**Hand-over note: visit to the provincial plant protection office**

They equip village spray teams that still walk wet fields with knapsack sprayers. They will tender for a small battery-powered crop-spraying multirotor drone, flown by one trained person, about 1,000 a year. Each lot is accepted by a field trial, so every figure here will be measured. County workshops do the repairs with hand tools and need separate spare parts.

**Spraying and flying**
- Carry 5 L (5 kg) of liquid. Fly at least 5 minutes at full weight with a fifth of the charge left.
- Put out at least 1.4 L/min over a 4 m swath, flying 1.5 m above the crop.
- Run on 44.4 V, which suits the chargers they own. The tender rates the rotors at 1,660 W in loaded hover.
- For gusts, lift twice the take-off weight for a few seconds.
- Show the operator the amount sprayed and the battery's state. One key must stop motors and pump.

**Handling**
- One person carries it: at most 10 kg with battery and empty tank.
- It travels standing on its own feet in pick-up bays 800 mm square and 550 mm high. It is opened and stowed without tools.
- The battery is changed by a gloved hand, without tools.
- Their filling funnels have 35 mm stems, which must go in.

**Ground and weather**
- It lands on field edges that slope up to 15 degrees, with 60 mm stubble under the body.
- It survives a hard landing at full weight: three times that weight, on two feet only.
- It works in spray mist and dust at 0 to 40 °C, and is wiped down with water each evening.

**Design reasoning**

## What 5 kg of liquid asks of the rotors

I budget 7.6 kg with battery. The pieces add up to about 8.8 kg, so I work with 13.8 kg at take-off: 135 N, or 34 N a rotor.

- **Hover:** a 584 mm propeller sweeps 0.268 m². Ideal power is 34 N × 7.2 m/s ≈ 245 W. At 70% for the blades and 85% for motor and controller, four rotors take about 1,650 W, or 37 A.
- **Gusts:** I design each arm for 80 N of thrust.
- **Hard landing:** 3 × 135 / 2 ≈ 200 N on one foot.

## Four arms into an 800 mm bay

| Choice | Alternative | Why it loses |
|---|---|---|
| Four rotors | Six of the same | Two more arms at about 0.9 kg make 10.6 kg; the limit is 10 |
| Arms fold down | Fixed arms, folding blades | The bumpers still span 880 mm |
| | Arms fold sideways | A tip reaches 297 + 57 = 354 mm from its pin; the next hinge is 351 mm away |
| Battery in a channel in the tank's top | On top of the body | It shades the satellite receiver |
| | Behind the tank | 2.2 kg some 235 mm aft moves the empty machine's balance by 60 mm |
| Aluminium tubes | Carbon tubes of the same wall | They save 0.17 kg, but corrode aluminium fittings where spray wets the joint |

The motors stand 1,090 mm apart on the diagonal, which leaves 187 mm between neighbouring discs. With blades laid back and arms 70° down, the machine stands about 0.66 m square. A full 90° needs the legs out, because the nozzles would meet them.

## A fold that thrust closes

The pin lies 10.5 mm below the tube's axis, so lift presses the end faces together. At 80 N the moment is 80 × 0.297 = 24 N m. Over about 27 mm from pin to contact, that is 0.9 kN, or 9 MPa on 16 mm of 6 mm bush.

A threaded sleeve wedges over the fork's 4° nose, takes up play and is there to hold the arm in a landing: up to 3 × 0.9 × 9.81 × 0.297 = 8 N m if it lands level, and more on two neighbouring feet, for the drop test to prove. It covers 12 mm of nose; seven turns of 2 mm pitch free it.

The 30 × 1.2 mm root tube sees 80 × 0.445 = 36 N m where it leaves the clamp: 47 MPa. Its peg hole lies inside the clamp. The clamp's bolt rows lie 30 mm apart, and the outer pair holds about 1.3 kN. A moulded frame below and an aluminium deck above close this load path.

## Motor and propeller

Hover at about 3,200 rpm needs 350 W, or 1.0 N m; the bought 6215 motor is rated at 1.2. At 80 N it needs about 2.5 N m, its whole peak. At 0.056 N m/A that is 45 A, inside the controller's 50 A.

Drive is direct. The shaft runs in two 698 bearings, and the lower one takes the thrust. Each blade turns on a 6 mm shoulder bolt, and flight pulls it straight.

## Legs, tank and spray line

The arm axes stand 362 mm up. The tank's underside is at 226 mm and the pump's lowest face at 70 mm. The legs plug into sockets against a floor; a snap button only stops them dropping out. With 200 N at the foot's toe, the leg sees about 14 MPa near its lower end.

The tank stands on four brackets at the leg sockets. Its 5 L line lies below the battery channel, so the side lobes are room for foam. A funnel leads to strainer, pump, flow meter and manifold.

Four 110-01 fan nozzles under the rotors give 4 × 0.4 = 1.6 L/min at 3 bar. A stirring jet takes about 0.3, from a pump that gives 2. The jet branches off ahead of the meter, so only sprayed liquid is counted.

## Leads and hoses

Twelve cells of 8 Ah push in on rails, behind an 80 A fuse. The distribution board feeds each arm through 30 A. Power and signal leads run inside the tubes, past the fold with slack, and unplug at the root. Spray hoses are tied beneath the arms. The pump and meter lead leaves by a grommet, so wet plugs stay outside the body.

## Pieces at 1,000 aircraft a year

| Pieces | Material | Process | What it asks |
|---|---|---|---|
| Frame, clamps, root blocks, legs, motor supports, battery guides, blades | PA6-GF30 | Injection moulding | Even walls, draft, split sockets |
| Canopy; its window | ASA; acrylic | Moulding; laser | A slide for the window's opening |
| Battery case, lid | PC-ABS V0 | Injection moulding | A rim to weld |
| Tank | HDPE | Rotational moulding | Rounded edges; necks welded in |
| Filler spout, sump neck | HDPE | Injection moulding | Flanges to weld |
| Sump plate | Acetal | Turning, milling | Flats for ports |
| Deck, aerial bracket | Aluminium 5052-H32 | Laser, bending | Bend radius of one thickness |
| Hinges, sleeves, motor base and bell | Aluminium 6061-T6 | Turning, milling or drilling | Critical seats in one chucking |
| Motor shaft | Stainless 303 | Turning | Two close diameters |
| Arm and root tubes, hub spacers | Aluminium 6061-T6 | Sawing, drilling | Straight stock |
| Hub plates, tank brackets | Aluminium 6061-T6 | Laser | Flat shapes |
| Feet | EPDM | Pressing | A socket that strips off its core |
| Power board, flight controller | FR4 | Reflow soldering, varnish | Sockets masked |
| Gaskets and cell pads; cap seal | Foam; FKM | Die cutting | Flat sheet |
| Flight controller's damping weight | Stainless 304 | Laser | Flat shape |

Stators, magnet rings, controllers, cells, pump, meter, nozzles, receivers, caps, bearings and screws are bought.

## Building and mending

Fit the frame with rails, socket and board. Lay in the finished arms and plug them in, then bolt clamps and deck down together. Close the root blocks round the hinges, offer up the tank and screw its brackets on from below, plug in the legs, run the hoses, and fit canopy and propellers last.

An arm comes out once canopy, deck, its clamp, leg, tank bracket and root block are off and its leads and hose are unplugged. Tubes are bonded to their hinge halves and are replaced with them.

## Check against the brief

| Target | Verdict |
|---|---|
| 5 L | Met; about 7.3 L gross, line to be checked by filling |
| 5 min, a fifth left | About 10 min (6.4 Ah at 38 A, pump included); to be tested |
| 44.4 V; 1,660 W | Voltage met, but ask the office whether its chargers can take the pack's blade plug; about 1,650 W at 15 °C, no margin, and about 1,720 W in the thinner air of 40 °C, a miss unless some 0.3 kg comes off; to be tested |
| Twice the weight in gusts | 4 × 80 / 135 = 2.4; to be tested |
| 1.4 L/min | 1.6 by nozzle rating; to be tested |
| 4 m swath | 0.77 + 2 × 1.5 × tan 55° = 5 m in still air; to be tested in downwash |
| Readings, stop key | Carried by the two-way radio; to be tested |
| 10 kg | About 8.8 kg; to be weighed |
| Bay 800 × 800 × 550 mm | Met: about 660 × 660 × 485 |
| Opened and stowed without tools | Met: hand sleeves and folding blades; friction washers alone hold the folded arms, road test due |
| Gloved battery change | No tools; the latches' feel, and a hand's reach over the 130 mm between them, to be tested |
| 35 mm funnel | Met: 40 mm bore |
| 15° slope | Met standing: tips at about 25° (163 mm half stance, balance point below 350 mm); touchdown to be tested |
| 60 mm stubble | Met on firm ground: 70 mm; feet that sink more than 10 mm use it up, to be tested on wet fields |
| Hard landing | Leg at 14 MPa against about 100 for damp PA6-GF30; a sideways skid and the root blocks still to be worked out; drop test to be done |
| Mist, dust, 0 to 40 °C, wiping down with water | Seals, potting and varnish; to be tested |
| Hand-tool repair | Missed in part: speed controllers and lights are soldered in and sealed, and must get sealed plugs, room for them to be checked; tubes and hinge halves come as bonded spares: will the office take these? |

Weak spots:
- Losing one rotor brings the machine down. The flight controller must keep it below 5 m/s and within 6 m of the route's lowest ground, and stop all motors within half a second of the loss. If it tips and pulls sideways at 1 g for that half second, it covers 4 m and reaches 10 m/s; where the ground beyond drops away at 15 degrees, it then falls 11 m in 1.5 s, which adds 15 m. With 3 m for satellite error and 0.8 m for its own reach that makes 23 m, so the boundary lies 25 m clear of people, the operator included. Field edges nearer to them stay unsprayed. The half second is to be tested, and so is the 1 g: with an empty tank three rotors at 80 N could pull 240 N on 8.8 kg, or 2.8 g, and if the machine does pull harder than 1 g, the boundary must move further out before release.
- Twice the weight draws about 105 A through the 80 A fuse, so it is for seconds only. The flight controller may allow more than the motors' rated 1.2 N m for only 5 s in any minute, must then cut back to it, well below 80 A, and hold the next 55 s to an average of the hover's 1.0, at some loss of height in long gusts. So even 5 s at 2.5 N m and 55 s at 1.0 heat the windings no more than a steady 1.2: (5 × 2.5² + 55 × 1.0²) / 60 = 1.44 = 1.2². Whether the fuse lasts the 5 s is to be tested, also at the 134 A that four rotors draw at 80 N, which puts 34 A through each arm's 30 A fuse; if either doesn't last, a slower one must replace it, as a blown fuse drops the machine.
- The moulded blade eyes carry an estimated 60 MPa at top speed and need a spin test. Damp PA6-GF30 breaks at about 100 MPa, too close for a part that could be flung at someone: the eyes need more section, to be worked out for fatigue, and perhaps a wider hub.
- The nozzles' acetal studs may be tightened to only 0.8 N m, which a spanner easily passes: workshops need a torque key for them, or nozzles with metal studs and nuts.

The model that follows doesn't have the stronger blade eyes, the plugs for controllers and lights or the flight controller's limits and motor stop yet. All are needed before release, as are the office's answers on bonded spares and chargers.

design.py (build123d, millimetres) builds the pieces and their assembly, and ends with product, the parts list, where each made piece names the folder of its shop programs. Its other words: bodies: what moves as one, the first standing still; joins: how the copies of a body hold; joints: a tree, each at 0 in the pose drawn; stops: copies that meet at the end of a range; order: each copy with the way it comes from, and how far; show: about six seconds of the product at work; beside: lies by the product; limbs: a latch, tab or flap that bends as part of its piece; carries: the load of its use; yearly: how many are made in a year; spec: the ratings, loads, sizes and flows of such a product; drives: what moves each axis; tools: tool points with their payload; balances: it walks, flies, swims or balances; harnesses: wires and cables with their ends, holds and runs, cut to length; tolerances: datums, sizes and fits that matter, by piece. Part 1 of 3:

FILE: design.py
"""Five-litre crop spraying quadcopter with folding arms, plug-in legs and a push-in battery."""

from functools import cache
from math import cos, hypot, pi, radians, sin, sqrt, tan

from build123d import *


# ---- Layout. Radii run from the body's axis; the filler is at the front, -y.
MOTOR_R = 545
ARM_Z = 362
ARM_ANGLES = (45, 135, 225, 315)  # rear right, rear left, front left, front right
PROP_ANGLES = (43, 6, 55, 94)
SPINS = (-1, 1, -1, 1)  # 1 is anticlockwise from above
LIT_ARMS = (0, 1)  # the rear arms carry the light rings
M3_CLEAR, M4_CLEAR, M5_CLEAR = 3.4, 4.5, 5.5
LEAD = 0.5  # lead-in chamfer
DRAFT = 1

# ---- Centre frame, clamps and deck. Heights from the arm plane.
BODY_R, FLOOR_R, FLOOR_Z, FRAME_WALL = 113, 100, -22, 2.5
RIM_Z = -1
CLAMP_RS, CLAMP_Y = (66, 96), 21  # four bolts through deck, clamp and frame hold each arm
CLAMP_H, CLAMP_WEB, CLAMP_BOSS, CLAMP_L = 19, 3, 10, 37
CLAMP_R, CLAMP_PITCH = sum(CLAMP_RS) / 2, CLAMP_RS[1] - CLAMP_RS[0]
SADDLE_RS, SHEAR_WALL = (66, 72, 92, 98), 2.4
NUT_BOSS, CLAMP_NUT_Z = 12.8, -5
FLOOR_DRAINS, DRAIN_D = ((45, 0), (80, 28)), 3
NIP = 0.3  # a split clamp draws in by this much, then seats solid
ROOT_PEG_R, PEG_D = 79, 4  # a peg clocks each tube
DECK_T, DECK_R, DECK_HALF = 1.5, 103, 28
DECK_TOP = CLAMP_H + DECK_T
DECK_WINDOW = ((36, -17), (79, -27), (79, 27), (36, 17))
TAB_W, TAB_END, BEND_R = 12, 6, 1.5
SLEEVE_SEAL_D, SLEEVE_SEAL_RS = 36.5, (102, 115)
GASKET_T, GASKET_W, GASKET_ARC = 1.5, 3.5, 71.5

# ---- Canopy. Heights from the arm plane.
CANOPY_WALL, SKIRT_H, SKIRT_LEAN = 2, 42, 7
SKIRT_TOP_R = BODY_R - SKIRT_H * tan(radians(SKIRT_LEAN))
CROWN_ROWS = (  # height, half width, front, rear
    (SKIRT_H, SKIRT_TOP_R, -SKIRT_TOP_R, SKIRT_TOP_R),
    (54, 105, -103, 106.3), (66, 100, -93, 104.5), (76, 92, -81, 102.3), (83, 81, -71, 100), (88, 70, -65, 97.5),
    (95, 60, -60, 92.5), (104, 54, -54, 83), (113, 49, -46, 68), (120, 43, -37, 54), (123, 36, -28, 45))
CANOPY_SCREW_Z = 35
NICHE_Y, NICHE_Z, NICHE_W = -60, 65, 62
WINDOW_W, WINDOW_H, WINDOW_T, WINDOW_Z = 54, 20, 2, 77
PORT_ANGLE, PORT_Z, PORT_D = -22, 25, 22  # the pump lead leaves here

# ---- Electronics
BOARD_T = 1.6
POWER_Z, POWER_HALF, POWER_REACH, POWER_FRONT = -5.8, 23, 84, 64
POWER_NOTCH_R, POWER_NOTCH_HALF = 33, 10
POWER_HOLES = ((-17, -58), (17, -58), (79, 0), (0, 79), (-79, 0), (0, 0))
FEED_X, FEED_Y, FEED_HOLE_D = 7, -52, 4.4  # pads of the battery leads
SIGNAL_SOCKETS = ((14, 54), (-14, 54), (-50, -18), (50, -18))
PUMP_SOCKET, METER_SOCKET, LINK_SOCKET, PACK_SOCKET = (66, -7), (71, -17), (-66, 8), (18, -47)
PILOT_SOCKETS = {"link": (-22, 0), "satellite": (22, 0), "radio": (-10, -23)}
LINK_NETS = ("+5V", "GND", "FLOW", "LAMP_G", "LAMP_R", "VOLTS", "AMPS", "M1", "M2", "M3", "M4", "PUMP", "PACK")
GNSS_NETS = ("+5V", "GPS_TX", "GPS_RX", "SCL", "SDA", "GND")
RADIO_NETS, METER_NETS = ("+5V", "SBUS", "DATA_TX", "DATA_RX", "GND"), ("+5VM", "PULSE", "GND")
PILOT_SIZE, PILOT_PITCH, DAMPER_H = 56, 46, 15
DAMPER_WAIST, WEIGHT_SIZE, WEIGHT_T = (5, 7), 34, 3  # board and weight, 45 g, swing at about 30 Hz on their gel; the rotors hover at 54
MAST_Y, MAST_H, MAST_W, MAST_TOP, MAST_FOOT = 62, 70, 24, 37, 28
MAST_SCREWS = ((-7, 84.5), (7, 84.5))
GNSS_Y, GNSS_D, GNSS_H = 45, 50, 14  # close over the bracket's upright, where the rotors don't set it swinging
RECEIVER_SIZE = (32, 22, 10)

TUBE_D, TUBE_SEAT = 30, 30.3  # room for the tolerance of drawn tube, and for the glue
ROOT_TUBE_RS, ROOT_TUBE_WALL = (63, 212), 1.2
ARM_TUBE_RS, ARM_TUBE_WALL = (273.5, 508), 1
ROOT_BOLT_RS, ARM_BOLT_R = (182, 203), 326
ROOT_PLUG_R, TUBE_PLUG_R, PLUG_HOLE_D = 90, 470, 7.6  # a finger's depth inside the tubes' ends

# ---- Fold joint: fork, tongue and threaded sleeve
FOLD_R, FOLD_DROP, FOLD_PIN_D, FOLD_RANGE = 248, 10.5, 6, 90
JOINT_R = 270  # the end faces meet here
FORK_START_R, FORK_HEAD_RS, FORK_SHANK_D, FORK_HEAD_D, FORK_BORE = 170, (238, 256), 33, 41, 29.4
FORK_FLATS, FORK_SPOT_D, FORK_RELIEF = 30, 12, 2.2
NOSE_D, NOSE_TAPER = 36.6, 4  # the sleeve wedges on this cone
LOCK_D, LOCK_PITCH, LOCK_XS, LOCK_RELIEF, LOCK_TURNS = 36, 2, (5, 17), 3, 7
EYE_W, EYE_R, EYE_PLAY, BUSH_D = 16, 6.5, 0.1, 8
DRAG_T, DRAG_SET = 2, 1.6  # a friction washer on each side of the eye, free and squeezed: about 2 N m keeps the arm folded
SLOT_W = EYE_W + 2 * DRAG_SET
TONGUE_D, TONGUE_END_R = 33, 340
WIREWAY_D, WIREWAY_Z = 18, 5.2  # an XT60 plug passes
SLEEVE_D, SLEEVE_RS, SLEEVE_NOSE_D = 42, (258, 286), 38

# ---- Root block, leg and foot. Lengths run down the leg from the arm's axis.
LEG_R, LEG_LEAN = 208, 3.5
BARREL_D, BLOCK_WALL, BARREL_SEAT_Y = 45, 2.5, 19
SOCKET_DS, SOCKET_FLOOR, SOCKET_MOUTH = (37, 34), 100, 150
SOCKET_BOLTS, SOCKET_SEAT_Y = (42, 88), 4
LEG_END, LEG_DS, LEG_BORES = 356, (28, 29, 22), (24.4, 18.6)
LEG_PLAY = 0.3
BUTTON_AT, BUTTON_D, BUTTON_HOLE_D, BUTTON_ARM, BUTTON_SWING = 124, 6, 6.8, 24, 7
BUTTON_LAND_Y, BUTTON_TOP_Y, BUTTON_PRELOAD = 15.6, 16.6, 0.3
KEY_W, KEY_L, KEY_FLARE = 4, 14, (10, 9)  # a rib in the socket and a flared slot in the leg: it seats only with its button at the hole
LUG_X, LUG_HALF, LUG_T, LUG_BOLT_X, LUG_BOLT_Y = -31, 12, 4, -24, 7.5  # the tank bracket hangs under this lug
BRACKET_T, BRACKET_RING_DS, TANK_SCREW_R = 3, (42, 34.7), 154
FOOT_D, FOOT_H, TOE_REACH, FOOT_GRIP = 29, 22, 36, 0.2

# ---- Motor support. From the point where the rotor's axis meets the arm's.
BOWL_R, BOWL_TOP, BOWL_BOTTOM, BOWL_WALL = 39, 12, -18, 2.2
TROUGH_XS, TROUGH_GAP = (-84, -38), NIP / 2
EAR_XS, EAR_Y, EAR_T, EAR_D = (-77, -43), 21, 3, 11
WEB_Y, WEB_T = 19.8, 2.6  # webs tie the motor's posts to the wall and the clamp's flanges
TIP_PEG_X = -64
GUARD_R, GUARD_ARC, GUARD_ZS, GUARD_WINDOW = 57, 64, (7, 19), (20, 10)
MOUNT_PCD, MOUNT_Z, MOUNT_FLOOR = 56, 10, 3.5
LAMP_HOLE_X, LAMP_HOLE_D = -19, 8  # the lamp's wires are soldered in this well, which is then filled with neutral silicone
INLET_RS, INLET_ARC, INLET_ANGLES = (25, 32), 44, (-90, 0, 90)  # cooling air enters and water leaves here

# ---- 6215 outrunner, 24 slots and 28 poles
MOTOR_D, BASE_D, BASE_TOP = 69, 72.4, 14.5
POST_D, POST_TOP = 24, 35
BEARING_SIZE, BEARING_ZS = (8, 19, 6), (13, 29)  # 698
STATOR_D, STATOR_ZS, SLOTS, POLES = 62, (19, 34), 24, 28
RING_BORE, RING_ZS = 66.4, (16, 38)
BELL_TOP, SEAT_D, SEAT_Z = 40, 26, 48
VENT_D, VENT_PCD, VENTS = 11, 46, 8  # a vent takes each blade bolt's tip, whichever way the hub goes on
PILOT_D, PILOT_H, SHAFT_END_Z = 10, 7, BEARING_ZS[0]
SPRING_GAP = 1.2  # a wave spring between bell and upper bearing preloads the pair, and takes up 0.4 either way
END_WASHER, SHAFT_TAP_L, SHAFT_DRILL_L = (4.3, 12, 1), 9, 12  # ISO 7093 M4
PHASE_X, PHASE_HOLE_D = 25, 10
AIR_HOLES, AIR_HOLE_D = ((-25, 0), (18.5, 10), (18.5, -10), (-18.5, 10), (-18.5, -10)), 8  # the bell draws air through these
ESC_SIZE, ESC_GAP, ESC_FOOT = (26, 48, 8), 3, 4  # it stands off the motor's base on two feet
FIN_H, FIN_T, FIN_YS = 10, 1, (9.5, 12.5, 15.5, 18.5, 21.5)
ESC_Z = MOUNT_Z - ESC_GAP - ESC_SIZE[2] / 2

# ---- Propeller, 23 x 8.8 inch
PROP_R, PIVOT_X, HUB_PCD = 292, 24, 20
HUB_T, HUB_END_R, SPACER_SIZE = 3, 8.5, (20, 24, 10)
PIVOT_D, PIVOT_L = 6, 2 * HUB_T + SPACER_SIZE[2]  # ISO 7379 shoulder screw, in reamed holes
WASHER_T, PIVOT_BUSH, PIVOT_SPRING_GAP = 0.8, (PIVOT_D, 9, 7), 0.8  # a wave spring sets the washers' friction
ROOT_T, ROOT_W, ROOT_REACH = SPACER_SIZE[2] - 2 * WASHER_T - PIVOT_SPRING_GAP, 27, 13
ROOT_WEB, ROOT_BOSS_D = 4.4, 16  # the eye is a boss on a flat root
HUB_TOP = SEAT_Z + 2 * HUB_T + SPACER_SIZE[2]
BLADE_Z = SEAT_Z + HUB_T + WASHER_T + ROOT_T / 2
BLADE_SWING, TRAILING_T = 92, 0.8
BLADE_ROWS = (  # from the pivot, leading edge, chord, twist, thickness, camber
    (6, 13, 26, 0, 4.2, 0), (18, 13, 27, 4, 4.4, 0.1), (36, 15, 37, 17, 4.3, 0.9), (63, 19, 52, 21, 4.2, 1.8),
    (98, 19.5, 53, 16.5, 4, 2), (148, 17, 46, 12, 3.5, 1.7), (198, 14, 37, 9, 2.8, 1.3),
    (238, 10.5, 28, 7.5, 2.2, 0.9), (258, 7, 20, 7, 1.8, 0.6), (PROP_R - PIVOT_X, 3, 12, 7, 1.4, 0.3))

# ---- Nozzle. From the same point as the motor support.
STEM_D, STEM_END_Z, NOZZLE_PORT = 19, -50, (-22, 0, -32)
NOZZLE_CAP_D, NOZZLE_END_Z = 28, -74
NOZZLE_STUD_L, NOZZLE_PEG_X, NOZZLE_PEG_D = 13, 9.5, 4  # the peg clocks the fan

# ---- Tank. Heights from its underside.
TANK_Z, TANK_H, TANK_WALL, TANK_LEAN, TANK_EDGE_R = 226, 112, 2.5, 3, 9
TANK_PLAN = ((48, -171), (104, -142), (142, -104), (142, 104), (104, 142))  # right half
CHANNEL_HALVES, CHANNEL_Z, DAM_Y = (68, 77), 48, -91  # the battery lies in this channel
FILLER_Y, FILLER_Z, FILLER_TILT, FILLER_HOLE_D = -136, 64, 30, 46
FUNNEL_ROWS = ((0, 110, 50), (-64, 60, 40), (-79, 41, 37))  # height, half width, corner radius
NECK_H, NECK_HOLE_D, SUMP_HOLE_D = 21, 58, 46
NECK_Z = FUNNEL_ROWS[-1][0]
NECK_THREAD, SPOUT_THREAD = (65, 6, 15), (50, 4, 10)  # diameter, pitch and steep flank of the buttress threads of stock canister closures, S65 x 6 and DIN 6063-1 KS 50 x 4
BACK_FLANK, RIDGE_PLAY, RIDGE_START = 30, 0.3, 0.7  # the ridge is half a pitch high, and starts so many pitches from the neck's end
LEVEL_ZS, TICK_LS = (17, 29.5, 42.5), (20, 20, 50)  # ticks at 3 and 4 L, and the fill line at 5 L; above it is room for foam
INSERT_L = 8
SPOUT_D, SPOUT_H, WELD_FLANGE = SPOUT_THREAD[0], 47, 3.5
CAP_H, CAP_WALL, CAP_RIBS, CAP_TURNS, SUMP_NUT_H = 26, 2.5, 24, 6, 25.5
SEAL_T, SEAL_SET = 2, 1.6  # the cap's seal, free and squeezed
VENT_PLUG_D = 8

# ---- Sump and pump. Heights from the sump plate's sealing face, the pump's from the plate's underside
SUMP_Z = TANK_Z + NECK_Z - NECK_H
SUMP_FLANGE_D, SUMP_FLANGE_T, SUMP_BOSS_D, SUMP_DEPTH = 59, 5.5, 52, 22
SUMP_RING, PUMP_RING, RING_SET = (48, 2.5), (12, 2), 0.8  # ISO 3601 O-rings, bore and cord, squeezed 20%
SUMP_PILOT_H, STRAINER_SEAT_D, STRAINER_SEAT_H, OUTLET_D = 4, 18, 6, 8.5
SUMP_FLAT_X, JET_X, JET_Y = 20.5, 11, 12
PORT_FLAT_X, PORT_FLAT_Z, JET_FEED_Z = -19, -9, -15
DRAIN_X, DRAIN_Y, DRAIN_Z, DRAIN_BORE = -6, -11, -15.5, 6  # the tank is emptied here before the sump is opened
PUMP_SCREW_PITCH, PUMP_FLANGE = (20, 40), (28, 48, 3)
PUMP_Z = SUMP_Z - SUMP_DEPTH
PUMP_HEAD, PUMP_AXIS_Z, PUMP_END_X = (36, 32, 34), -17, 68
BYPASS_Y, BYPASS_Z = 6, -26  # the stirring return leaves the pump ahead of the meter, which so counts only what is sprayed
G14_D, G14_PITCH, G14_L, SPIGOT_L = 13.16, 1.337, 8, 10  # ISO 228 G1/4 spigots, for swivel nuts
UNION_WASHER, UNION_SET = (6, 11, 1.5), 1.25  # the flat seal on each spigot's end, free and squeezed
METER_L, METER_R, METER_SOCKET_Y, MANIFOLD_PORT_YS, MANIFOLD_HALF = 34, 13, 14, (12, 27), 17

# ---- Battery. Heights from the frame's underside
CASE_HALF, CASE_YS, CASE_H, CASE_WALL = 57, (-80, 106), 58, 1.8
LID_Z, LID_T, LID_HALF, LID_NOSE = -2.9, 2.5, 64.5, (3, 10, 1.2)  # the nose tapers: aside, along, up
GRIP_HALF, GRIP_END_Y, GRIP_T, GRIP_HOLE = 52, 142, 3.8, (62, 21)
LATCH_W, LATCH_H, LATCH_GAP, LATCH_YS, LATCH_HEEL = 3.4, 7, 4, (74, 125), 13
BARB_YS, BARB_H, LATCH_SWING = (95, 104), 2.2, 4.5  # a square hook
LATCH_ROOT = LATCH_YS[0] + LATCH_GAP / 2
GUIDE_HALF_L, GUIDE_PLAY, GUIDE_WALL, GUIDE_DEPTH, GUIDE_FLANGE = 110, 0.3, 2.8, 10.5, 3.8
LEDGE_END_Y, RAMP_L, RAMP_DROP = 58, 15, 6  # the ramp lifts a battery that is slid in along the tank
GUIDE_SCREW_X, GUIDE_SCREW_YS, GUIDE_PEG_Y = 72.5, (-49, 7, 49), 20
PLUG_SIZE, PLUG_PLAY, PLUG_LEAD = (30, 13, 14), 0.7, 1.2  # more play than rails, pegs and socket add up to; the plug's contacts float
SOCKET_SIZE, SOCKET_Y, SOCKET_SCREW_X, SOCKET_NECK = (50, 18, 22), -89, 20.5, (28, 10)
BATTERY_TRAVEL = 190

# ---- Transmitter
RADIO_AT, RADIO_TURN, RADIO_SIZE = (306, 80), 99, (195, 145, 46)

ON = (Align.CENTER, Align.CENTER, Align.MIN)
UNDER = (Align.CENTER, Align.CENTER, Align.MAX)


# ============================== Shared features ==============================

def turned(*profile):
    """A solid of revolution about Z through (radius, height) points."""
    with BuildPart() as solid:
        with BuildSketch(Plane.XZ):
            Polygon(*profile, align=None)
        revolve(axis=Axis.Z)
    return solid.part


def rod(d, z0, z1, bore=0):
    return turned((bore / 2, z0), (d / 2, z0), (d / 2, z1), (bore / 2, z1))


def boss(d, z0, z1, draft=DRAFT):
    """A drafted round that is d across at z0 and narrows toward z1."""
    return turned((0, z0), (d / 2, z0), (d / 2 - abs(z1 - z0) * tan(radians(draft)), z1), (0, z1))


def pad(length, width, z0, z1, corner=0, draft=DRAFT):
    """A drafted block that has its sizes at z0 and narrows toward z1."""
    with BuildPart() as solid:
        for z, less in ((z0, 0), (z1, abs(z1 - z0) * tan(radians(draft)))):
            with BuildSketch(Plane.XY.offset(z)):
                if corner:
                    RectangleRounded(length - 2 * less, width - 2 * less, corner - less)
                else:
                    Rectangle(length - 2 * less, width - 2 * less)
        loft(ruled=True)
    return solid.part


def block(x0, x1, y0, y1, z0, z1):
    return Solid.make_box(x1 - x0, y1 - y0, z1 - z0, Plane((x0, y0, z0)))


ALONG_X, ALONG_Y, FLIP = Rot(0, 90, 0), Rot(-90, 0, 0), Rot(180, 0, 0)  # where a round feature's +Z points
DIAGONALS = [Rot(0, 0, angle) for angle in ARM_ANGLES]
SIDES = [Rot(0, 0, angle) for angle in range(0, 360, 90)]
DOWN_LEG = Rot(0, 180 - LEG_LEAN, 0)
FILLER = Pos(0, FILLER_Y, FILLER_Z) * Rot(FILLER_TILT, 0, 0)
NICHE = Pos(0, NICHE_Y, WINDOW_Z) * Rot(90 - 2 * DRAFT, 0, 0)


def on_skirt(z):
    """A place on the outside of the canopy's skirt, on +x, with Z pointing out of it."""
    return Pos(BODY_R - z * tan(radians(SKIRT_LEAN)), 0, z) * Rot(0, 90 - SKIRT_LEAN, 0)


# ============================== Body ==============================

def frame_form(inset=0):
    """The centre frame's bowl, or the room inside it."""
    return turned((0, FLOOR_Z + inset), (FLOOR_R - 0.4 * inset, FLOOR_Z + inset), (BODY_R - 4 - 0.9 * inset, FLOOR_Z + 8 + 0.55 * inset),
                  (BODY_R - 1.05 * inset, RIM_Z), (0, RIM_Z))


def seal_notch():
    return ALONG_X * rod(SLEEVE_SEAL_D - 1.5, SLEEVE_SEAL_RS[0] - 0.5, BODY_R + 5)


def nut_pocket(depth):
    """A drafted pocket for an M4 nut, which is pushed tight onto its seat at z = 0."""
    with BuildPart() as pocket:
        with BuildSketch():
            RegularPolygon(3.47, 6, major_radius=False)
        extrude(amount=depth, taper=-DRAFT)
    return pocket.part


def make_centre_frame():
    floor = FLOOR_Z + FRAME_WALL
    sunk = floor - 0.5
    bolts = [turn * Pos(r, y) for turn in DIAGONALS for r in CLAMP_RS for y in (-CLAMP_Y, CLAMP_Y)]
    with BuildPart() as seat:  # an arm's saddles, between two walls that lead its moment into floor and deck
        with Locations(*[(r, 0) for r in SADDLE_RS]):
            add(pad(CLAMP_WEB - 0.4, 2 * CLAMP_Y, sunk, RIM_Z - 1))
        with Locations((CLAMP_R, CLAMP_Y), (CLAMP_R, -CLAMP_Y)):
            add(pad(CLAMP_PITCH, SHEAR_WALL + 0.2, sunk, RIM_Z - 0.5))
            with GridLocations(CLAMP_PITCH, 0, 2, 1):
                add(boss(NUT_BOSS, sunk, RIM_Z))
        add(Rot(0, 0, 90) * frame_form(FRAME_WALL / 2), mode=Mode.INTERSECT)
        add(ALONG_X * rod(TUBE_D, CLAMP_RS[0] - NUT_BOSS, BODY_R), mode=Mode.SUBTRACT)
    with BuildPart() as frame:
        add(frame_form())
        add(frame_form(FRAME_WALL), mode=Mode.SUBTRACT)
        with Locations(*DIAGONALS):
            add(seat.part)
            add(Pos(ROOT_PEG_R, 0) * boss(PEG_D, sunk, -TUBE_D / 2 + 1.5))
            add(Pos(CLAMP_RS[0] / 2 + 1, 0) * pad(CLAMP_RS[0] - 2, 1.8, sunk, floor + 4))
            add(seal_notch(), mode=Mode.SUBTRACT)
        with Locations(*SIDES):
            add(Pos((CLAMP_RS[0] + CLAMP_Y) / sqrt(2), 0) * pad(1.8, (CLAMP_RS[0] - CLAMP_Y) * sqrt(2), sunk, floor + 7))
            with Locations(*FLOOR_DRAINS):
                add(rod(DRAIN_D, FLOOR_Z, floor), mode=Mode.SUBTRACT)
        with Locations(*POWER_HOLES):
            add(boss(8, sunk, POWER_Z))
            add(rod(4, POWER_Z - 4, POWER_Z), mode=Mode.SUBTRACT)  # seat of an M3 heat-set insert
            add(boss(3.6, POWER_Z - 4, floor + 2), mode=Mode.SUBTRACT)
        with Locations(*bolts):
            add(Pos(0, 0, CLAMP_NUT_Z) * FLIP * nut_pocket(-FLOOR_Z), mode=Mode.SUBTRACT)
            add(boss(M4_CLEAR, CLAMP_NUT_Z, RIM_Z, -DRAFT), mode=Mode.SUBTRACT)
        with Locations(*[(side * GUIDE_SCREW_X, side * y) for side in (1, -1) for y in GUIDE_SCREW_YS], (SOCKET_SCREW_X, SOCKET_Y), (-SOCKET_SCREW_X, SOCKET_Y)):
            add(rod(M3_CLEAR, FLOOR_Z, floor), mode=Mode.SUBTRACT)
        with GridLocations(2 * GUIDE_SCREW_X, 2 * GUIDE_PEG_Y, 2, 2):
            add(rod(PEG_D + 0.1, FLOOR_Z, floor), mode=Mode.SUBTRACT)
        add(Pos(0, SOCKET_Y) * pad(SOCKET_NECK[0] + 0.3, SOCKET_NECK[1] + 0.3, floor, FLOOR_Z, 2), mode=Mode.SUBTRACT)
    return frame.part


def make_root_clamp():
    """Upper half of an arm's split clamp: a half shell in a box of walls"""
    face = RIM_Z + NIP
    with BuildPart() as clamp:
        add(ALONG_X * rod(TUBE_D + 2 * SHEAR_WALL, -CLAMP_L, CLAMP_L))
        add(pad(CLAMP_L, 2 * CLAMP_Y, face, CLAMP_H), mode=Mode.INTERSECT)
        add(pad(CLAMP_PITCH, 2 * CLAMP_Y, face, face + SHEAR_WALL))
        with GridLocations(CLAMP_PITCH, 0, 2, 1):
            add(pad(CLAMP_WEB, 2 * CLAMP_Y, face, CLAMP_H))
        with GridLocations(0, 2 * CLAMP_Y, 1, 2):
            add(pad(CLAMP_PITCH, SHEAR_WALL, face, CLAMP_H))
        with GridLocations(CLAMP_PITCH, 2 * CLAMP_Y, 2, 2):
            add(boss(CLAMP_BOSS, face, CLAMP_H))
            add(boss(M4_CLEAR + 0.5, face, CLAMP_H, 0.75), mode=Mode.SUBTRACT)
        add(ALONG_X * rod(TUBE_D, -CLAMP_L, CLAMP_L), mode=Mode.SUBTRACT)
    return clamp.part


def deck_outline():
    """The flat of the deck without its tabs."""
    with BuildSketch() as plate:
        Polygon(*[tuple((turn * Pos(DECK_R, y)).position)[:2] for turn in DIAGONALS for y in (-DECK_HALF, DECK_HALF)], align=None)
        fillet(plate.vertices(), 6)
        with BuildSketch(mode=Mode.PRIVATE) as window:
            Polygon(*DECK_WINDOW, align=None)
            fillet(window.vertices(), 6)
        with Locations(*SIDES):
            add(window.sketch, mode=Mode.SUBTRACT)
        with Locations(*DIAGONALS), Locations(*[(r, y) for r in CLAMP_RS for y in (-CLAMP_Y, CLAMP_Y)]):
            Circle(M4_CLEAR / 2, mode=Mode.SUBTRACT)
        with Locations(*GridLocations(PILOT_PITCH, PILOT_PITCH, 2, 2).locations, *MAST_SCREWS):
            Circle(M3_CLEAR / 2, mode=Mode.SUBTRACT)
    return plate.sketch


TAB_SEAT = on_skirt(CANOPY_SCREW_Z) * Pos(0, 0, -CANOPY_WALL - TAB_W ** 2 / (8 * SKIRT_TOP_R))  # the tab's edges touch the skirt
TAB_RISE = (TAB_SEAT.position.Z - CLAMP_H) / cos(radians(SKIRT_LEAN))
TAB_HEEL_R = TAB_SEAT.position.X + TAB_RISE * sin(radians(SKIRT_LEAN))
TAB_ROOT_R = (DECK_R + DECK_HALF) / sqrt(2) - 1
CLINCH_HOLE_D = 4.2


def make_deck():
    """Ties the clamps together and carries the electronics and the canopy"""
    lean = radians(SKIRT_LEAN)
    heel = Vector(TAB_HEEL_R, CLAMP_H)
    tip = heel + Vector(-sin(lean), cos(lean)) * (TAB_RISE + TAB_END)
    crook = heel + Vector(-DECK_T * tan(pi / 4 + lean / 2), DECK_T)
    with BuildPart() as tab:
        with BuildSketch(Plane.XZ) as side:
            Polygon((TAB_ROOT_R, CLAMP_H), heel, tip, tip - Vector(cos(lean), sin(lean)) * DECK_T, crook, (TAB_ROOT_R, DECK_TOP), align=None)
            fillet(side.vertices().sort_by_distance(heel)[0], BEND_R + DECK_T)
            fillet(side.vertices().sort_by_distance(crook)[0], BEND_R)
        extrude(amount=TAB_W / 2, both=True)
        add(TAB_SEAT * rod(CLINCH_HOLE_D, -3, 1), mode=Mode.SUBTRACT)
    with BuildPart() as deck:
        extrude(Pos(0, 0, CLAMP_H) * deck_outline(), DECK_T)
        with Locations(*SIDES):
            add(tab.part)
    return deck.part


def make_aerial_bracket():
    """Lifts the satellite receiver and compass away from the power leads"""
    t = DECK_T
    with BuildPart() as bracket:
        with BuildSketch(Plane.YZ) as side:
            Polygon((0, 0), (MAST_FOOT, 0), (MAST_FOOT, t), (t, t), (t, MAST_H), (-MAST_TOP, MAST_H), (-MAST_TOP, MAST_H - t), (0, MAST_H - t), align=None)
            for corner, radius in (((0, 0), BEND_R + t), ((t, MAST_H), BEND_R + t), ((t, t), BEND_R), ((0, MAST_H - t), BEND_R)):
                fillet(side.vertices().sort_by_distance((*corner, 0))[0], radius)
        extrude(amount=MAST_W / 2, both=True)
        with Locations(*[(x, y - MAST_Y) for x, y in MAST_SCREWS]):
            Hole(M3_CLEAR / 2)
    return bracket.part


def make_damping_weight():
    """Stuck under the flight controller on insulating tape"""
    with BuildPart() as weight:
        with BuildSketch():
            RectangleRounded(WEIGHT_SIZE, WEIGHT_SIZE, 3)
        extrude(amount=WEIGHT_T)
    return weight.part


def canopy_form(inset=0):
    """The canopy's dome and crown, or the room inside them."""
    rows = []
    for k, (z, *sizes) in enumerate(CROWN_ROWS):
        below, above = CROWN_ROWS[max(k - 1, 0)], CROWN_ROWS[min(k + 1, len(CROWN_ROWS) - 1)]
        slopes = [abs(b - a) / (above[0] - below[0]) for a, b in zip(below[1:], above[1:])] if k else [tan(radians(SKIRT_LEAN))] * 3
        drop = inset * k / (len(CROWN_ROWS) - 1)
        half, front, rear = (abs(size) - inset * hypot(1, slope) + drop * slope for size, slope in zip(sizes, slopes))
        rows.append((z - drop, half, front, rear))
    with BuildPart() as form:
        for z, half, front, rear in rows:
            with BuildSketch(Plane.XY.offset(z)), Locations((0, (rear - front) / 2)):
                Ellipse(max((front + rear) / 2, half), half, rotation=90)
        loft()
        add(Rot(0, 0, 90) * boss(2 * (BODY_R - inset / cos(radians(SKIRT_LEAN))), 0, SKIRT_H, SKIRT_LEAN))
        depth = 70  # the window's niche
        back = NICHE_Y - (WINDOW_Z - NICHE_Z) * tan(radians(2 * DRAFT)) + inset
        add(Pos(0, back - depth / 2) * pad(NICHE_W + 2 * inset, depth, NICHE_Z - inset, NICHE_Z + 60, 3 + inset, -2 * DRAFT), mode=Mode.SUBTRACT)
    return form.part


def window_opening(reach=0.5):
    return NICHE * pad(WINDOW_W - 12, WINDOW_H - 8, -CANOPY_WALL - 1, reach, 2, -3 * DRAFT)


def make_canopy(drilled=True):
    with BuildPart() as canopy:
        add(canopy_form())
        add(canopy_form(CANOPY_WALL), mode=Mode.SUBTRACT)
        with Locations(*DIAGONALS):
            add(seal_notch(), mode=Mode.SUBTRACT)
        add(window_opening(), mode=Mode.SUBTRACT)
        if drilled:
            with Locations(*SIDES):
                add(on_skirt(CANOPY_SCREW_Z) * rod(M3_CLEAR, -4, 1), mode=Mode.SUBTRACT)
            add(Rot(0, 0, PORT_ANGLE) * on_skirt(PORT_Z) * rod(PORT_D, -5, 1), mode=Mode.SUBTRACT)
    return canopy.part


def make_window():
    with BuildPart() as window:
        with BuildSketch():
            RectangleRounded(WINDOW_W, WINDOW_H, 4)
        extrude(amount=WINDOW_T)
    return window.part


def make_canopy_gasket():
    """Foam strip on the frame's rim between two arms"""
    with BuildPart() as gasket:
        with BuildSketch(Plane.XZ.rotated((0, 0, -GASKET_ARC / 2))), Locations((BODY_R - GASKET_W / 2, GASKET_T / 2)):
            Rectangle(GASKET_W, GASKET_T)
        revolve(axis=Axis.Z, revolution_arc=GASKET_ARC)
    return gasket.part


# ============================== Arm ==============================

def drilled_tube(radii, wall, bolt_radii, peg_radius):
    with BuildPart() as tube:
        with BuildSketch(Plane.YZ):
            Circle(TUBE_D / 2)
            Circle(TUBE_D / 2 - wall, mode=Mode.SUBTRACT)
        extrude(amount=radii[1] - radii[0])
        with Locations(*[Pos(r - radii[0], 0) * ALONG_Y for r in bolt_radii]):
            Cylinder(CROSS_HOLE_D / 2, 2 * TUBE_D, mode=Mode.SUBTRACT)
        with Locations((peg_radius - radii[0], 0)):
            Cylinder(CROSS_HOLE_D / 2, TUBE_D, align=UNDER, mode=Mode.SUBTRACT)
    return tube.part


def make_root_tube():
    return drilled_tube(ROOT_TUBE_RS, ROOT_TUBE_WALL, ROOT_BOLT_RS, ROOT_PEG_R)


def make_arm_tube():
    return drilled_tube(ARM_TUBE_RS, ARM_TUBE_WALL, [ARM_BOLT_R], MOTOR_R + TIP_PEG_X)


# Fork, tongue and sleeve lie along X, with their origin where the end faces meet.
CROSS_HOLE_D = 4.2
PIN_X = FOLD_R - JOINT_R
PIN = Pos(PIN_X, 0, -FOLD_DROP) * ALONG_Y
FORK_X, FORK_SEAT_X, HEAD_X0, HEAD_X1 = (r - JOINT_R for r in (FORK_START_R, ROOT_TUBE_RS[1], *FORK_HEAD_RS))
TONGUE_L, TONGUE_WEB = TONGUE_END_R - JOINT_R, ARM_TUBE_RS[0] - JOINT_R
SLEEVE_X0, SLEEVE_X1 = (r - JOINT_R for r in SLEEVE_RS)
SLEEVE_THREAD_X, SLEEVE_TAPER_X = LOCK_XS[0] - 1, SLEEVE_X1 - 6


def nose_d(x):
    return NOSE_D - 2 * x * tan(radians(NOSE_TAPER))


def make_hinge_fork():
    shank, head = FORK_SHANK_D / 2, FORK_HEAD_D / 2
    with BuildPart() as fork:
        add(ALONG_X * turned(
            (TUBE_SEAT / 2 + LEAD, FORK_X), (shank - 0.3, FORK_X), (shank, FORK_X + 0.3), (shank, HEAD_X0), (head - LEAD, HEAD_X0), (head, HEAD_X0 + LEAD),
            (head, HEAD_X1), (nose_d(HEAD_X1) / 2, HEAD_X1), (nose_d(-LEAD) / 2, -LEAD), (NOSE_D / 2 - LEAD, 0),
            (FORK_BORE / 2 + LEAD, 0), (FORK_BORE / 2, -LEAD), (FORK_BORE / 2, FORK_SEAT_X), (TUBE_SEAT / 2, FORK_SEAT_X), (TUBE_SEAT / 2, FORK_X + LEAD)))
        half = SLOT_W / 2  # the slot's floor stops the folded arm
        add(block(PIN_X - EYE_R - EYE_PLAY, 1, -half, half, -head - 1, -5), mode=Mode.SUBTRACT)
        add(block(-FORK_RELIEF, 1, -head, head, -head, -FOLD_DROP), mode=Mode.SUBTRACT)  # room for the tongue's face to swing
        with Locations(PIN):
            Cylinder(FOLD_PIN_D / 2, 2 * FORK_HEAD_D, mode=Mode.SUBTRACT)
            for side in (1, -1):
                add(rod(FORK_SPOT_D, side * FORK_FLATS / 2, side * FORK_HEAD_D), mode=Mode.SUBTRACT)
        with Locations(*[Pos(r - JOINT_R, 0) * ALONG_Y for r in ROOT_BOLT_RS]):
            Cylinder(CROSS_HOLE_D / 2, 2 * TUBE_D, mode=Mode.SUBTRACT)
    return fork.part


def make_hinge_tongue():
    thread, shank, land = LOCK_D / 2, TONGUE_D / 2, LOCK_XS[0] - LOCK_RELIEF
    with BuildPart() as tongue:
        with BuildSketch(Plane.XZ), Locations((PIN_X, -FOLD_DROP)):  # the eye, left standing on the turned blank
            Circle(EYE_R)
            Rectangle(-PIN_X, 2 * EYE_R, align=(Align.MIN, Align.CENTER))
            Circle(BUSH_D / 2, mode=Mode.SUBTRACT)
        extrude(amount=EYE_W / 2, both=True)
        add(ALONG_X * rod(LOCK_D, PIN_X - 2 * EYE_R, 1), mode=Mode.INTERSECT)
        add(ALONG_X * turned(
            (0, 0), (thread, 0), (thread, land), (shank, land), (shank, LOCK_XS[0]), (thread, LOCK_XS[0]), (thread, LOCK_XS[1] - 1.5),  # M36 x 2
            (shank, LOCK_XS[1]), (shank, TONGUE_L - 0.3), (shank - 0.3, TONGUE_L),
            (TUBE_SEAT / 2 + LEAD, TONGUE_L), (TUBE_SEAT / 2, TONGUE_L - LEAD), (TUBE_SEAT / 2, TONGUE_WEB), (0, TONGUE_WEB)))
        add(Pos(0, 0, WIREWAY_Z) * ALONG_X * rod(WIREWAY_D, -1, TONGUE_WEB + 1), mode=Mode.SUBTRACT)
        with Locations(Pos(ARM_BOLT_R - JOINT_R, 0) * ALONG_Y):
            Cylinder(CROSS_HOLE_D / 2, 2 * TUBE_D, mode=Mode.SUBTRACT)
    return tongue.part


def make_lock_sleeve():
    """Screwed home on the tongue, it wedges over the fork's nose and takes up the pin's play."""
    outside, thread = SLEEVE_D / 2, LOCK_D / 2
    with BuildPart() as sleeve:
        add(ALONG_X * turned(
            (nose_d(SLEEVE_X0) / 2 + LEAD, SLEEVE_X0), (outside - LEAD, SLEEVE_X0), (outside, SLEEVE_X0 + LEAD), (outside, SLEEVE_TAPER_X), (SLEEVE_NOSE_D / 2, SLEEVE_X1),
            (thread, SLEEVE_X1), (thread, SLEEVE_THREAD_X),  # M36 x 2
            (NOSE_D / 2, SLEEVE_THREAD_X - 0.3), (NOSE_D / 2, 0), (nose_d(SLEEVE_X0 + LEAD) / 2, SLEEVE_X0 + LEAD)))
    return sleeve.part


BARREL_XS = (FORK_START_R - LEG_R, FORK_HEAD_RS[0] - LEG_R - 0.5)
BARREL_BOLT_XS = [r - LEG_R for r in ROOT_BOLT_RS]
SOCKET_BOLT_SPOTS = [Pos((DOWN_LEG * Pos(0, 0, s)).position) for s in SOCKET_BOLTS]
BARREL_BOLTS, STAY_BOLTS = [Pos(x, 0) * ALONG_Y for x in BARREL_BOLT_XS], [spot * ALONG_Y for spot in SOCKET_BOLT_SPOTS]
BUTTON_SPOT = Pos((DOWN_LEG * Pos(0, 0, BUTTON_AT - 0.2)).position)  # the button bears on its hole's lower edge
LUG_Z = TANK_Z - ARM_Z
LUG_BOLTS = [Pos(LUG_BOLT_X, side * LUG_BOLT_Y) for side in (1, -1)]


@cache
def root_block_form():
    """The outside of both halves: barrel, leg socket and the lug for the tank's bracket."""
    x0, x1 = BARREL_XS
    r = BARREL_D / 2
    with BuildPart() as form:
        add(ALONG_X * turned((0, x0), (r - 2, x0), (r, x0 + 2), (r, x1 - 1.5), (r - 1.5, x1), (0, x1)))
        add(DOWN_LEG * turned((0, 0), (SOCKET_DS[0] / 2, 0), (SOCKET_DS[1] / 2, SOCKET_MOUTH - 3), (SOCKET_DS[1] / 2 - 1, SOCKET_MOUTH), (0, SOCKET_MOUTH)))
        with Locations(Pos((LUG_X + 8) / 2, 0, LUG_Z + LUG_T / 2) * ALONG_Y):
            for side in (1, -1):
                add(pad(8 - LUG_X, LUG_T, 0, side * LUG_HALF, draft=0.6))
        with BuildSketch(Plane.XZ):  # gusset
            Polygon((LUG_X + 0.5, LUG_Z + LUG_T - 1), (-5, LUG_Z + LUG_T - 1), (-5, LUG_Z + 32), align=None)
        extrude(amount=BLOCK_WALL, both=True)
    return form.part


def leg_key():
    """The socket's rib, pointed at its lower end; Z runs down from the socket's floor."""
    half = KEY_W / 2
    with BuildPart() as key:
        with BuildSketch(Plane.YZ.offset(LEG_BORES[0] / 2)):
            Polygon((-half, -1), (half, -1), (half, KEY_L - half), (0.6, KEY_L), (-0.6, KEY_L), (-half, KEY_L - half), align=None)
        extrude(amount=BLOCK_WALL + LEAD)
    return key.part


@cache
def root_block_room():
    """Pockets between the barrel's ribs, the seats of fork and leg, and the hollow between them"""
    x0, x1 = BARREL_XS
    top, mouth = (LEG_DS[0] + LEG_PLAY) / 2, (LEG_DS[1] + LEG_PLAY) / 2
    with BuildPart() as room:
        ribs = [x0 + 1.5, *BARREL_BOLT_XS, 12, x1 - 1.5]
        for a, b in zip(ribs, ribs[1:]):
            add(ALONG_X * turned((0, a + 0.5), (BARREL_D / 2 - BLOCK_WALL, a + 1.2), (BARREL_D / 2 - BLOCK_WALL, b - 1.2), (0, b - 0.5)))
        add(DOWN_LEG * turned((0, 0), (SOCKET_DS[0] / 2 - BLOCK_WALL, 0), (SOCKET_DS[0] / 2 - BLOCK_WALL - 1, SOCKET_FLOOR - 3.5), (0, SOCKET_FLOOR - 3)))
        with Locations(*BARREL_BOLTS):
            add(boss(13, BARREL_D / 2, 0), mode=Mode.SUBTRACT)
        with Locations(*STAY_BOLTS):
            add(boss(13.2, BARREL_D / 2, -1), mode=Mode.SUBTRACT)
        add(ALONG_X * rod(FORK_SHANK_D, x0 - 3, x1 + 3))
        add(DOWN_LEG * turned((0, SOCKET_FLOOR - 0.3), (top, SOCKET_FLOOR), (mouth, SOCKET_MOUTH - 1), (mouth + 2, SOCKET_MOUTH + 3), (0, SOCKET_MOUTH + 3)))
    return room.part


def root_block_half(nuts, drilled):
    """The half on +y, with seats for the bolts' heads or pockets for their nuts."""
    with BuildPart() as half:
        add(root_block_form())
        split(bisect_by=Plane.XZ, keep=Keep.BOTTOM)
        add(root_block_room(), mode=Mode.SUBTRACT)
        for places, seat in ((BARREL_BOLTS, BARREL_SEAT_Y), (STAY_BOLTS, SOCKET_SEAT_Y)):
            for place in places:
                add(place * boss(M4_CLEAR + 0.4, 0, seat, 0.6), mode=Mode.SUBTRACT)
                with BuildSketch(Plane(place).offset(seat)):
                    RegularPolygon(3.6, 6, major_radius=False) if nuts else Circle(4)
                extrude(amount=16, taper=-DRAFT, mode=Mode.SUBTRACT)
        if nuts:
            add(DOWN_LEG * Pos(0, 0, SOCKET_FLOOR) * SIDES[1] * leg_key())
        else:  # the button's hole, dished for a fingertip
            r = BUTTON_D / 2 + 0.2
            add(BUTTON_SPOT * ALONG_Y * turned((0, 0), (r, 0), (r, BUTTON_LAND_Y), (r + 8, BUTTON_LAND_Y + 3), (0, BUTTON_LAND_Y + 3)), mode=Mode.SUBTRACT)
        if drilled:
            add(LUG_BOLTS[0] * rod(M3_CLEAR, LUG_Z - 1, LUG_Z + LUG_T + 1), mode=Mode.SUBTRACT)
    return half.part


def make_root_block_left(drilled=True):
    return root_block_half(False, drilled)


def make_root_block_right(drilled=True):
    with BuildPart() as half:
        add(root_block_half(True, drilled))
        mirror(about=Plane.XZ, mode=Mode.REPLACE)
    return half.part


def make_tank_bracket():
    """Carries a corner of the tank; its ring holds the socket's halves together."""
    ring_x, screw_x = (BRACKET_T / 2 - LUG_Z) * tan(radians(LEG_LEAN)), TANK_SCREW_R - LEG_R
    with BuildPart() as bracket:
        with BuildSketch() as flat:
            Polygon((screw_x - 8, -8), (LUG_X, -LUG_HALF), (ring_x, -LUG_HALF), (ring_x, LUG_HALF), (LUG_X, LUG_HALF), (screw_x - 8, 8), align=None)
            fillet(flat.vertices().group_by(Axis.X)[0], 5)
            with Locations((ring_x, 0)):
                Circle(BRACKET_RING_DS[0] / 2)
                Circle(BRACKET_RING_DS[1] / 2, mode=Mode.SUBTRACT)
            with Locations((screw_x, 0)):
                SlotCenterToCenter(2, M5_CLEAR, mode=Mode.SUBTRACT)  # takes up the tank's shrinkage
            with Locations(*LUG_BOLTS):
                Circle(M3_CLEAR / 2, mode=Mode.SUBTRACT)
        extrude(amount=BRACKET_T)
    return bracket.part


def make_leg(drilled=True):
    """Z runs down the leg from the socket's mouth."""
    top, end = SOCKET_FLOOR - SOCKET_MOUTH, LEG_END - SOCKET_MOUTH
    with BuildPart() as leg:
        add(turned((LEG_BORES[0] / 2, top), (LEG_DS[0] / 2 - LEAD, top), (LEG_DS[0] / 2, top + 1), (LEG_DS[1] / 2, 0),
                   (LEG_DS[2] / 2, end - 1), (LEG_DS[2] / 2 - LEAD, end), (LEG_BORES[1] / 2, end)))
        with BuildSketch(Plane.XZ):  # key slot
            side = [(KEY_FLARE[0], top), (KEY_W / 2 + 0.25, top + KEY_FLARE[1]), (KEY_W / 2 + 0.1, top + KEY_L + 1)]
            Polygon(*side, *[(-y, z) for y, z in side[::-1]], align=None)
        extrude(amount=LEG_DS[1], mode=Mode.SUBTRACT)
        if drilled:
            add(Pos(0, 0, BUTTON_AT - SOCKET_MOUTH) * ALONG_Y * rod(BUTTON_HOLE_D, -LEG_DS[1], LEG_DS[1]), mode=Mode.SUBTRACT)
    return leg.part


BUTTON_Z, BUTTON_STRIP = BUTTON_AT - SOCKET_MOUTH, (8, 0.8)


def button_y(down):
    """Where the spring's strip lies against the leg's bore, so far below the button."""
    bore = LEG_BORES[0] - (LEG_BORES[0] - LEG_BORES[1]) * (BUTTON_AT + down - SOCKET_FLOOR) / (LEG_END - SOCKET_FLOOR)
    return sqrt(bore ** 2 - BUTTON_STRIP[0] ** 2) / 2


def snap_button():
    """A steel hairpin with a domed button, in the leg's own coordinates. Free, it is 3 wider than it sits: 5 N holds the button out, 9 N frees the leg"""
    width, t = BUTTON_STRIP
    tip, root, top, bend = button_y(-5) + BUTTON_PRELOAD, button_y(BUTTON_ARM), BUTTON_Z - 5, BUTTON_Z + BUTTON_ARM
    with BuildPart() as clip:
        with BuildSketch(Plane.YZ):
            with BuildLine():
                for side in (1, -1):
                    Polyline((side * root, bend), (side * tip, top), (side * (tip - t), top), (side * (root - t), bend))
                for r in (root, root - t):
                    CenterArc((0, bend), r, 0, 180)
            make_face()
        extrude(amount=width / 2, both=True)
        r, foot = BUTTON_D / 2, button_y(0) - t / 2
        with Locations(Pos(0, 0, BUTTON_Z) * ALONG_Y):
            add(turned((0, foot), (r, foot), (r, BUTTON_TOP_Y - 0.8), (r - 1.2, BUTTON_TOP_Y), (0, BUTTON_TOP_Y)))
            add(turned((0, -foot), (r, -foot), (r, -foot - 1.9), (r - LEAD, -foot - 2.4), (0, -foot - 2.4)))
            add(rod(BUTTON_D - 2 * t, -foot - 2.4 + t, BUTTON_TOP_Y - 1.5 * t), mode=Mode.SUBTRACT)
    return clip.part


def button_half(mode):
    """The leaf that carries the button, or the rest of the hairpin."""
    with BuildPart() as half:
        add(snap_button())
        add(block(-BUTTON_D, BUTTON_D, 0, LEG_DS[0], BUTTON_Z - BUTTON_ARM, BUTTON_Z + BUTTON_ARM), mode=mode)
    return half.part


def make_leg_button():
    return button_half(Mode.INTERSECT)


def make_button_spring():
    return button_half(Mode.SUBTRACT)


FOOT_R = LEG_R + ARM_Z * tan(radians(LEG_LEAN))


def foot_socket():
    return Pos(LEG_R - FOOT_R, 0, ARM_Z) * DOWN_LEG * boss(LEG_DS[2] - FOOT_GRIP, LEG_END - 20, LEG_END)


def make_foot():
    with BuildPart() as foot:
        with BuildSketch():  # sole with an outward toe
            SlotCenterPoint(((TOE_REACH - 11) / 2, 0), (0, 0), 22)
        extrude(amount=9, taper=6)
        fillet(foot.edges().group_by(Axis.Z)[-1], 3)
        add(boss(FOOT_D + 3, 0, FOOT_H, 3))
        fillet(foot.edges().group_by(Axis.Z)[-1], 1.2)
        add(foot_socket(), mode=Mode.SUBTRACT)
    return foot.part


def bowl_form(inset=0):
    """The motor support's bowl, or the room inside it."""
    with BuildPart() as form:
        with BuildSketch(Plane.XZ) as side:
            Polygon((0, BOWL_BOTTOM + inset), (BOWL_R - 4 - 0.87 * inset, BOWL_BOTTOM + inset), (BOWL_R - inset, BOWL_TOP), (0, BOWL_TOP), align=None)
            fillet(side.vertices().sort_by(Axis.X)[2], 12 - inset)
        revolve(axis=Axis.Z)
    return form.part


def clamp_shell(reach):
    """Half of the clamp round the arm's tip, above the tube's axis, with a flange along each side."""
    with BuildPart() as shell:
        add(ALONG_X * turned((0, TROUGH_XS[0] - 0.6), (TUBE_D / 2 + BOWL_WALL, TROUGH_XS[0]), (TUBE_D / 2 + BOWL_WALL, reach), (0, reach + 0.6)))
        split(bisect_by=Plane.XY.offset(TROUGH_GAP))
        with BuildSketch(Plane.XY.offset(TROUGH_GAP)):
            with Locations(((TROUGH_XS[0] + reach) / 2, 0)):
                RectangleRounded(reach - TROUGH_XS[0] - 1, 2 * EAR_Y + EAR_D, EAR_D / 2)
            with Locations(*[(x, y) for x in EAR_XS for y in (-EAR_Y, EAR_Y)]):
                Circle(M3_CLEAR / 2, mode=Mode.SUBTRACT)
        extrude(amount=EAR_T)
    return shell.part


def tube_way():
    """What the arm tube takes out of the motor support: its seat, and a notch up through the bowl's wall."""
    with BuildPart() as way:
        add(ALONG_X * rod(TUBE_D, TROUGH_XS[0] - 5, -20))
        add(Pos(-34, 0) * pad(20, TUBE_D + 2 * BOWL_WALL + 0.4, -TROUGH_GAP, TUBE_D, draft=-DRAFT))
    return way.part


def over_flanges():
    """The room above the clamp's flanges, where the bowl's wall stands upright."""
    return Pos(-BOWL_R, 0) * pad(BOWL_R, 2 * EAR_Y + EAR_D, -TROUGH_GAP, BOWL_TOP, draft=-DRAFT)

def make_motor_support():
    floor = BOWL_BOTTOM + BOWL_WALL
    mounts = PolarLocations(MOUNT_PCD / 2, 4, 45).locations
    with BuildPart() as support:
        add(bowl_form())
        add(FLIP * clamp_shell(-20))
        add(boss(2 * BOWL_R + 0.6, -TROUGH_GAP, BOWL_TOP) & over_flanges())
        with BuildSketch(Plane.XY.offset(BOWL_TOP)):  # the guard's web, with two windows
            corner = Vector(GUARD_R - 1.5, 0).rotate(Axis.Z, GUARD_ARC / 2 - 1)
            with BuildLine():
                Polyline(corner, (4, BOWL_R - 1), (4, 1 - BOWL_R), (corner.X, -corner.Y))
                ThreePointArc(corner, (GUARD_R - 1.5, 0), (corner.X, -corner.Y))
            make_face()
            with PolarLocations((BOWL_R + GUARD_R) / 2 - 1.5, 2, -17, 68):
                SlotOverall(*GUARD_WINDOW, rotation=90, mode=Mode.SUBTRACT)
        extrude(amount=-BOWL_WALL)
        with BuildSketch(Plane.XZ.rotated((0, 0, -GUARD_ARC / 2))):  # bumper
            Polygon((GUARD_R - 0.3, GUARD_ZS[0]), (GUARD_R, BOWL_TOP), (GUARD_R - 0.3, GUARD_ZS[1]),
                    (GUARD_R - 2.5, GUARD_ZS[1]), (GUARD_R - 2.8, BOWL_TOP), (GUARD_R - 2.5, GUARD_ZS[0]), align=None)
        revolve(axis=Axis.Z, revolution_arc=GUARD_ARC)
        with BuildSketch(Plane.YZ.offset(BOWL_R - 5)):  # keel under the web
            Polygon((-0.7, GUARD_ZS[0] + 0.5), (0.7, GUARD_ZS[0] + 0.5), (0.9, BOWL_TOP - 1), (-0.9, BOWL_TOP - 1), align=None)
        extrude(amount=GUARD_R - BOWL_R + 3.5)
        add(bowl_form(BOWL_WALL), mode=Mode.SUBTRACT)
        add(tube_way(), mode=Mode.SUBTRACT)
        with BuildPart(mode=Mode.PRIVATE) as posts:
            with Locations(*mounts):
                add(boss(11.4, BOWL_BOTTOM, MOUNT_Z))
            with GridLocations(2 * BOWL_R, 2 * WEB_Y, 2, 2):
                add(pad(BOWL_R, WEB_T, BOWL_BOTTOM, MOUNT_Z - 0.5))
            add(bowl_form(BOWL_WALL / 2), mode=Mode.INTERSECT)
        add(posts.part)
        with Locations(*mounts):
            add(boss(7.6, BOWL_BOTTOM - 1, MOUNT_Z - MOUNT_FLOOR), mode=Mode.SUBTRACT)
            add(rod(M3_CLEAR, 0, MOUNT_Z), mode=Mode.SUBTRACT)
        add(Pos(TIP_PEG_X, 0) * boss(PEG_D, -TUBE_D / 2 - 1, -TUBE_D / 2 + 1.5))
        add(rod(8.4, BOWL_BOTTOM, floor), mode=Mode.SUBTRACT)  # the nozzle's M8 stud
        add(Pos(LAMP_HOLE_X, 0) * rod(LAMP_HOLE_D, BOWL_BOTTOM, floor), mode=Mode.SUBTRACT)
        add(Pos(NOZZLE_PEG_X, 0) * rod(NOZZLE_PEG_D + 0.2, BOWL_BOTTOM, floor), mode=Mode.SUBTRACT)
        for angle in INLET_ANGLES:
            with BuildSketch(Plane.XY.offset(BOWL_BOTTOM)):
                SlotArc(Edge.make_circle(sum(INLET_RS) / 2, start_angle=angle - INLET_ARC / 2 + 5, end_angle=angle + INLET_ARC / 2 - 5), INLET_RS[1] - INLET_RS[0])
            extrude(amount=-BOWL_BOTTOM / 2, mode=Mode.SUBTRACT)
    return support.part


def make_clamp_cap():
    with BuildPart() as cap:
        add(clamp_shell(TROUGH_XS[1]))
        add(ALONG_X * rod(TUBE_D, TROUGH_XS[0] - 5, 0), mode=Mode.SUBTRACT)
    return cap.part


# ============================== Motor and propeller ==============================

BASE_STEP_D, STATOR_SHOULDER_D, BEARING_SHOULDER_D = MOTOR_D - 3, POST_D + 3, BEARING_SIZE[1] - 2.5
BEARING_SEAT_D = BEARING_SIZE[1] - 0.012  # tight to 70 C; retaining compound holds the rings beyond that
BASE_TAPS = [*PolarLocations(MOUNT_PCD / 2, 4, 45), *PolarLocations(MOUNT_PCD / 2, 2, 90)]
SPIGOT_Z, SPIGOT_BORE, BELL_NOSE_D = RING_ZS[1] - 2.5, RING_BORE - 3, 12
SHAFT_D, SHAFT_LEAD = BEARING_SIZE[0], 0.3
JOURNAL_D, SHAFT_PRESS_D = SHAFT_D - 0.01, SHAFT_D + 0.035  # it slides in the 698 bearings, and is tight in the bell
BELL_NOSE_Z = POST_TOP + SPRING_GAP


def make_motor_base():
    seat, post = BEARING_SEAT_D / 2, POST_D / 2 - 0.02
    lower, upper = BEARING_ZS[0] + BEARING_SIZE[2], BEARING_ZS[1]
    with BuildPart() as base:
        add(turned((seat + LEAD, MOUNT_Z), (BASE_D / 2, MOUNT_Z), (BASE_D / 2, BOWL_TOP), (BASE_STEP_D / 2, BASE_TOP),
                   (STATOR_SHOULDER_D / 2, BASE_TOP), (STATOR_SHOULDER_D / 2, STATOR_ZS[0]), (post, STATOR_ZS[0]), (post, POST_TOP - LEAD), (post - LEAD, POST_TOP),
                   (seat + LEAD, POST_TOP), (seat, POST_TOP - LEAD), (seat, upper), (BEARING_SHOULDER_D / 2, upper),  # seats of two 698 bearings
                   (BEARING_SHOULDER_D / 2, lower), (seat, lower), (seat, MOUNT_Z + LEAD)))
        with Locations(*BASE_TAPS):
            add(rod(3, MOUNT_Z, BASE_TOP), mode=Mode.SUBTRACT)
        add(Pos(PHASE_X, 0) * rod(PHASE_HOLE_D, MOUNT_Z, BASE_TOP), mode=Mode.SUBTRACT)
        with Locations(*AIR_HOLES):
            add(rod(AIR_HOLE_D, MOUNT_Z, BASE_TOP), mode=Mode.SUBTRACT)
    return base.part


def make_motor_bell():
    under, spigot, bore = RING_ZS[1], RING_BORE / 2 - 0.02, SHAFT_D / 2
    with BuildPart() as bell:
        add(turned((bore, BELL_NOSE_Z), (BELL_NOSE_D / 2, BELL_NOSE_Z), (BELL_NOSE_D / 2, under), (SPIGOT_BORE / 2, under), (SPIGOT_BORE / 2, SPIGOT_Z),
                   (spigot - 0.3, SPIGOT_Z), (spigot, SPIGOT_Z + 0.3), (spigot, under), (MOTOR_D / 2, under), (MOTOR_D / 2, BELL_TOP - 1), (MOTOR_D / 2 - 1, BELL_TOP),
                   (SEAT_D / 2, BELL_TOP), (SEAT_D / 2, SEAT_Z - LEAD), (SEAT_D / 2 - LEAD, SEAT_Z), (bore + LEAD, SEAT_Z), (bore, SEAT_Z - LEAD)))
        with PolarLocations(VENT_PCD / 2, VENTS):
            add(rod(VENT_D, under, BELL_TOP), mode=Mode.SUBTRACT)
        with PolarLocations(HUB_PCD / 2, 4, 45):
            add(rod(3, under, SEAT_Z), mode=Mode.SUBTRACT)
    return bell.part


def make_motor_shaft():
    """Its head holds the bell down; a screw and washer in its lower end carry the thrust into the lower bearing."""
    r, head, top = JOURNAL_D / 2, PILOT_D / 2 - 0.05, SEAT_Z + PILOT_H
    with BuildPart() as shaft:
        add(turned((0, SHAFT_END_Z), (r - SHAFT_LEAD, SHAFT_END_Z), (r, SHAFT_END_Z + SHAFT_LEAD), (r, BELL_NOSE_Z), (SHAFT_PRESS_D / 2, BELL_NOSE_Z + SHAFT_LEAD),
                   (SHAFT_PRESS_D / 2, SEAT_Z), (head, SEAT_Z), (head, top), (0, top)))
        add(rod(4, SHAFT_END_Z, SHAFT_END_Z + SHAFT_TAP_L), mode=Mode.SUBTRACT)
        add(rod(3.3, SHAFT_END_Z, SHAFT_END_Z + SHAFT_DRILL_L), mode=Mode.SUBTRACT)
    return shaft.part


def hub_holes():
    with BuildSketch() as holes:
        Circle(PILOT_D / 2 + 0.05)
        with PolarLocations(HUB_PCD / 2, 4, 45):
            Circle(M3_CLEAR / 2)
    return holes.sketch


def make_hub_plate(pivot_d=PIVOT_D):
    x, y = SPACER_SIZE[0] / 2, SPACER_SIZE[1] / 2
    end = PIVOT_X + HUB_END_R
    with BuildPart() as plate:
        with BuildSketch() as outline:
            Polygon((end, -7.5), (end, 7.5), (x, y), (-x, y), (-end, 7.5), (-end, -7.5), (-x, -y), (x, -y), align=None)
            fillet(outline.vertices(), HUB_END_R)
            add(hub_holes(), mode=Mode.SUBTRACT)
            with Locations((PIVOT_X, 0), (-PIVOT_X, 0)):
                Circle(pivot_d / 2, mode=Mode.SUBTRACT)
        extrude(amount=HUB_T)
    return plate.part


def make_hub_spacer():
    with BuildPart() as spacer:
        with BuildSketch():
            Rectangle(*SPACER_SIZE[:2])
            add(hub_holes(), mode=Mode.SUBTRACT)
        extrude(amount=SPACER_SIZE[2])
    return spacer.part
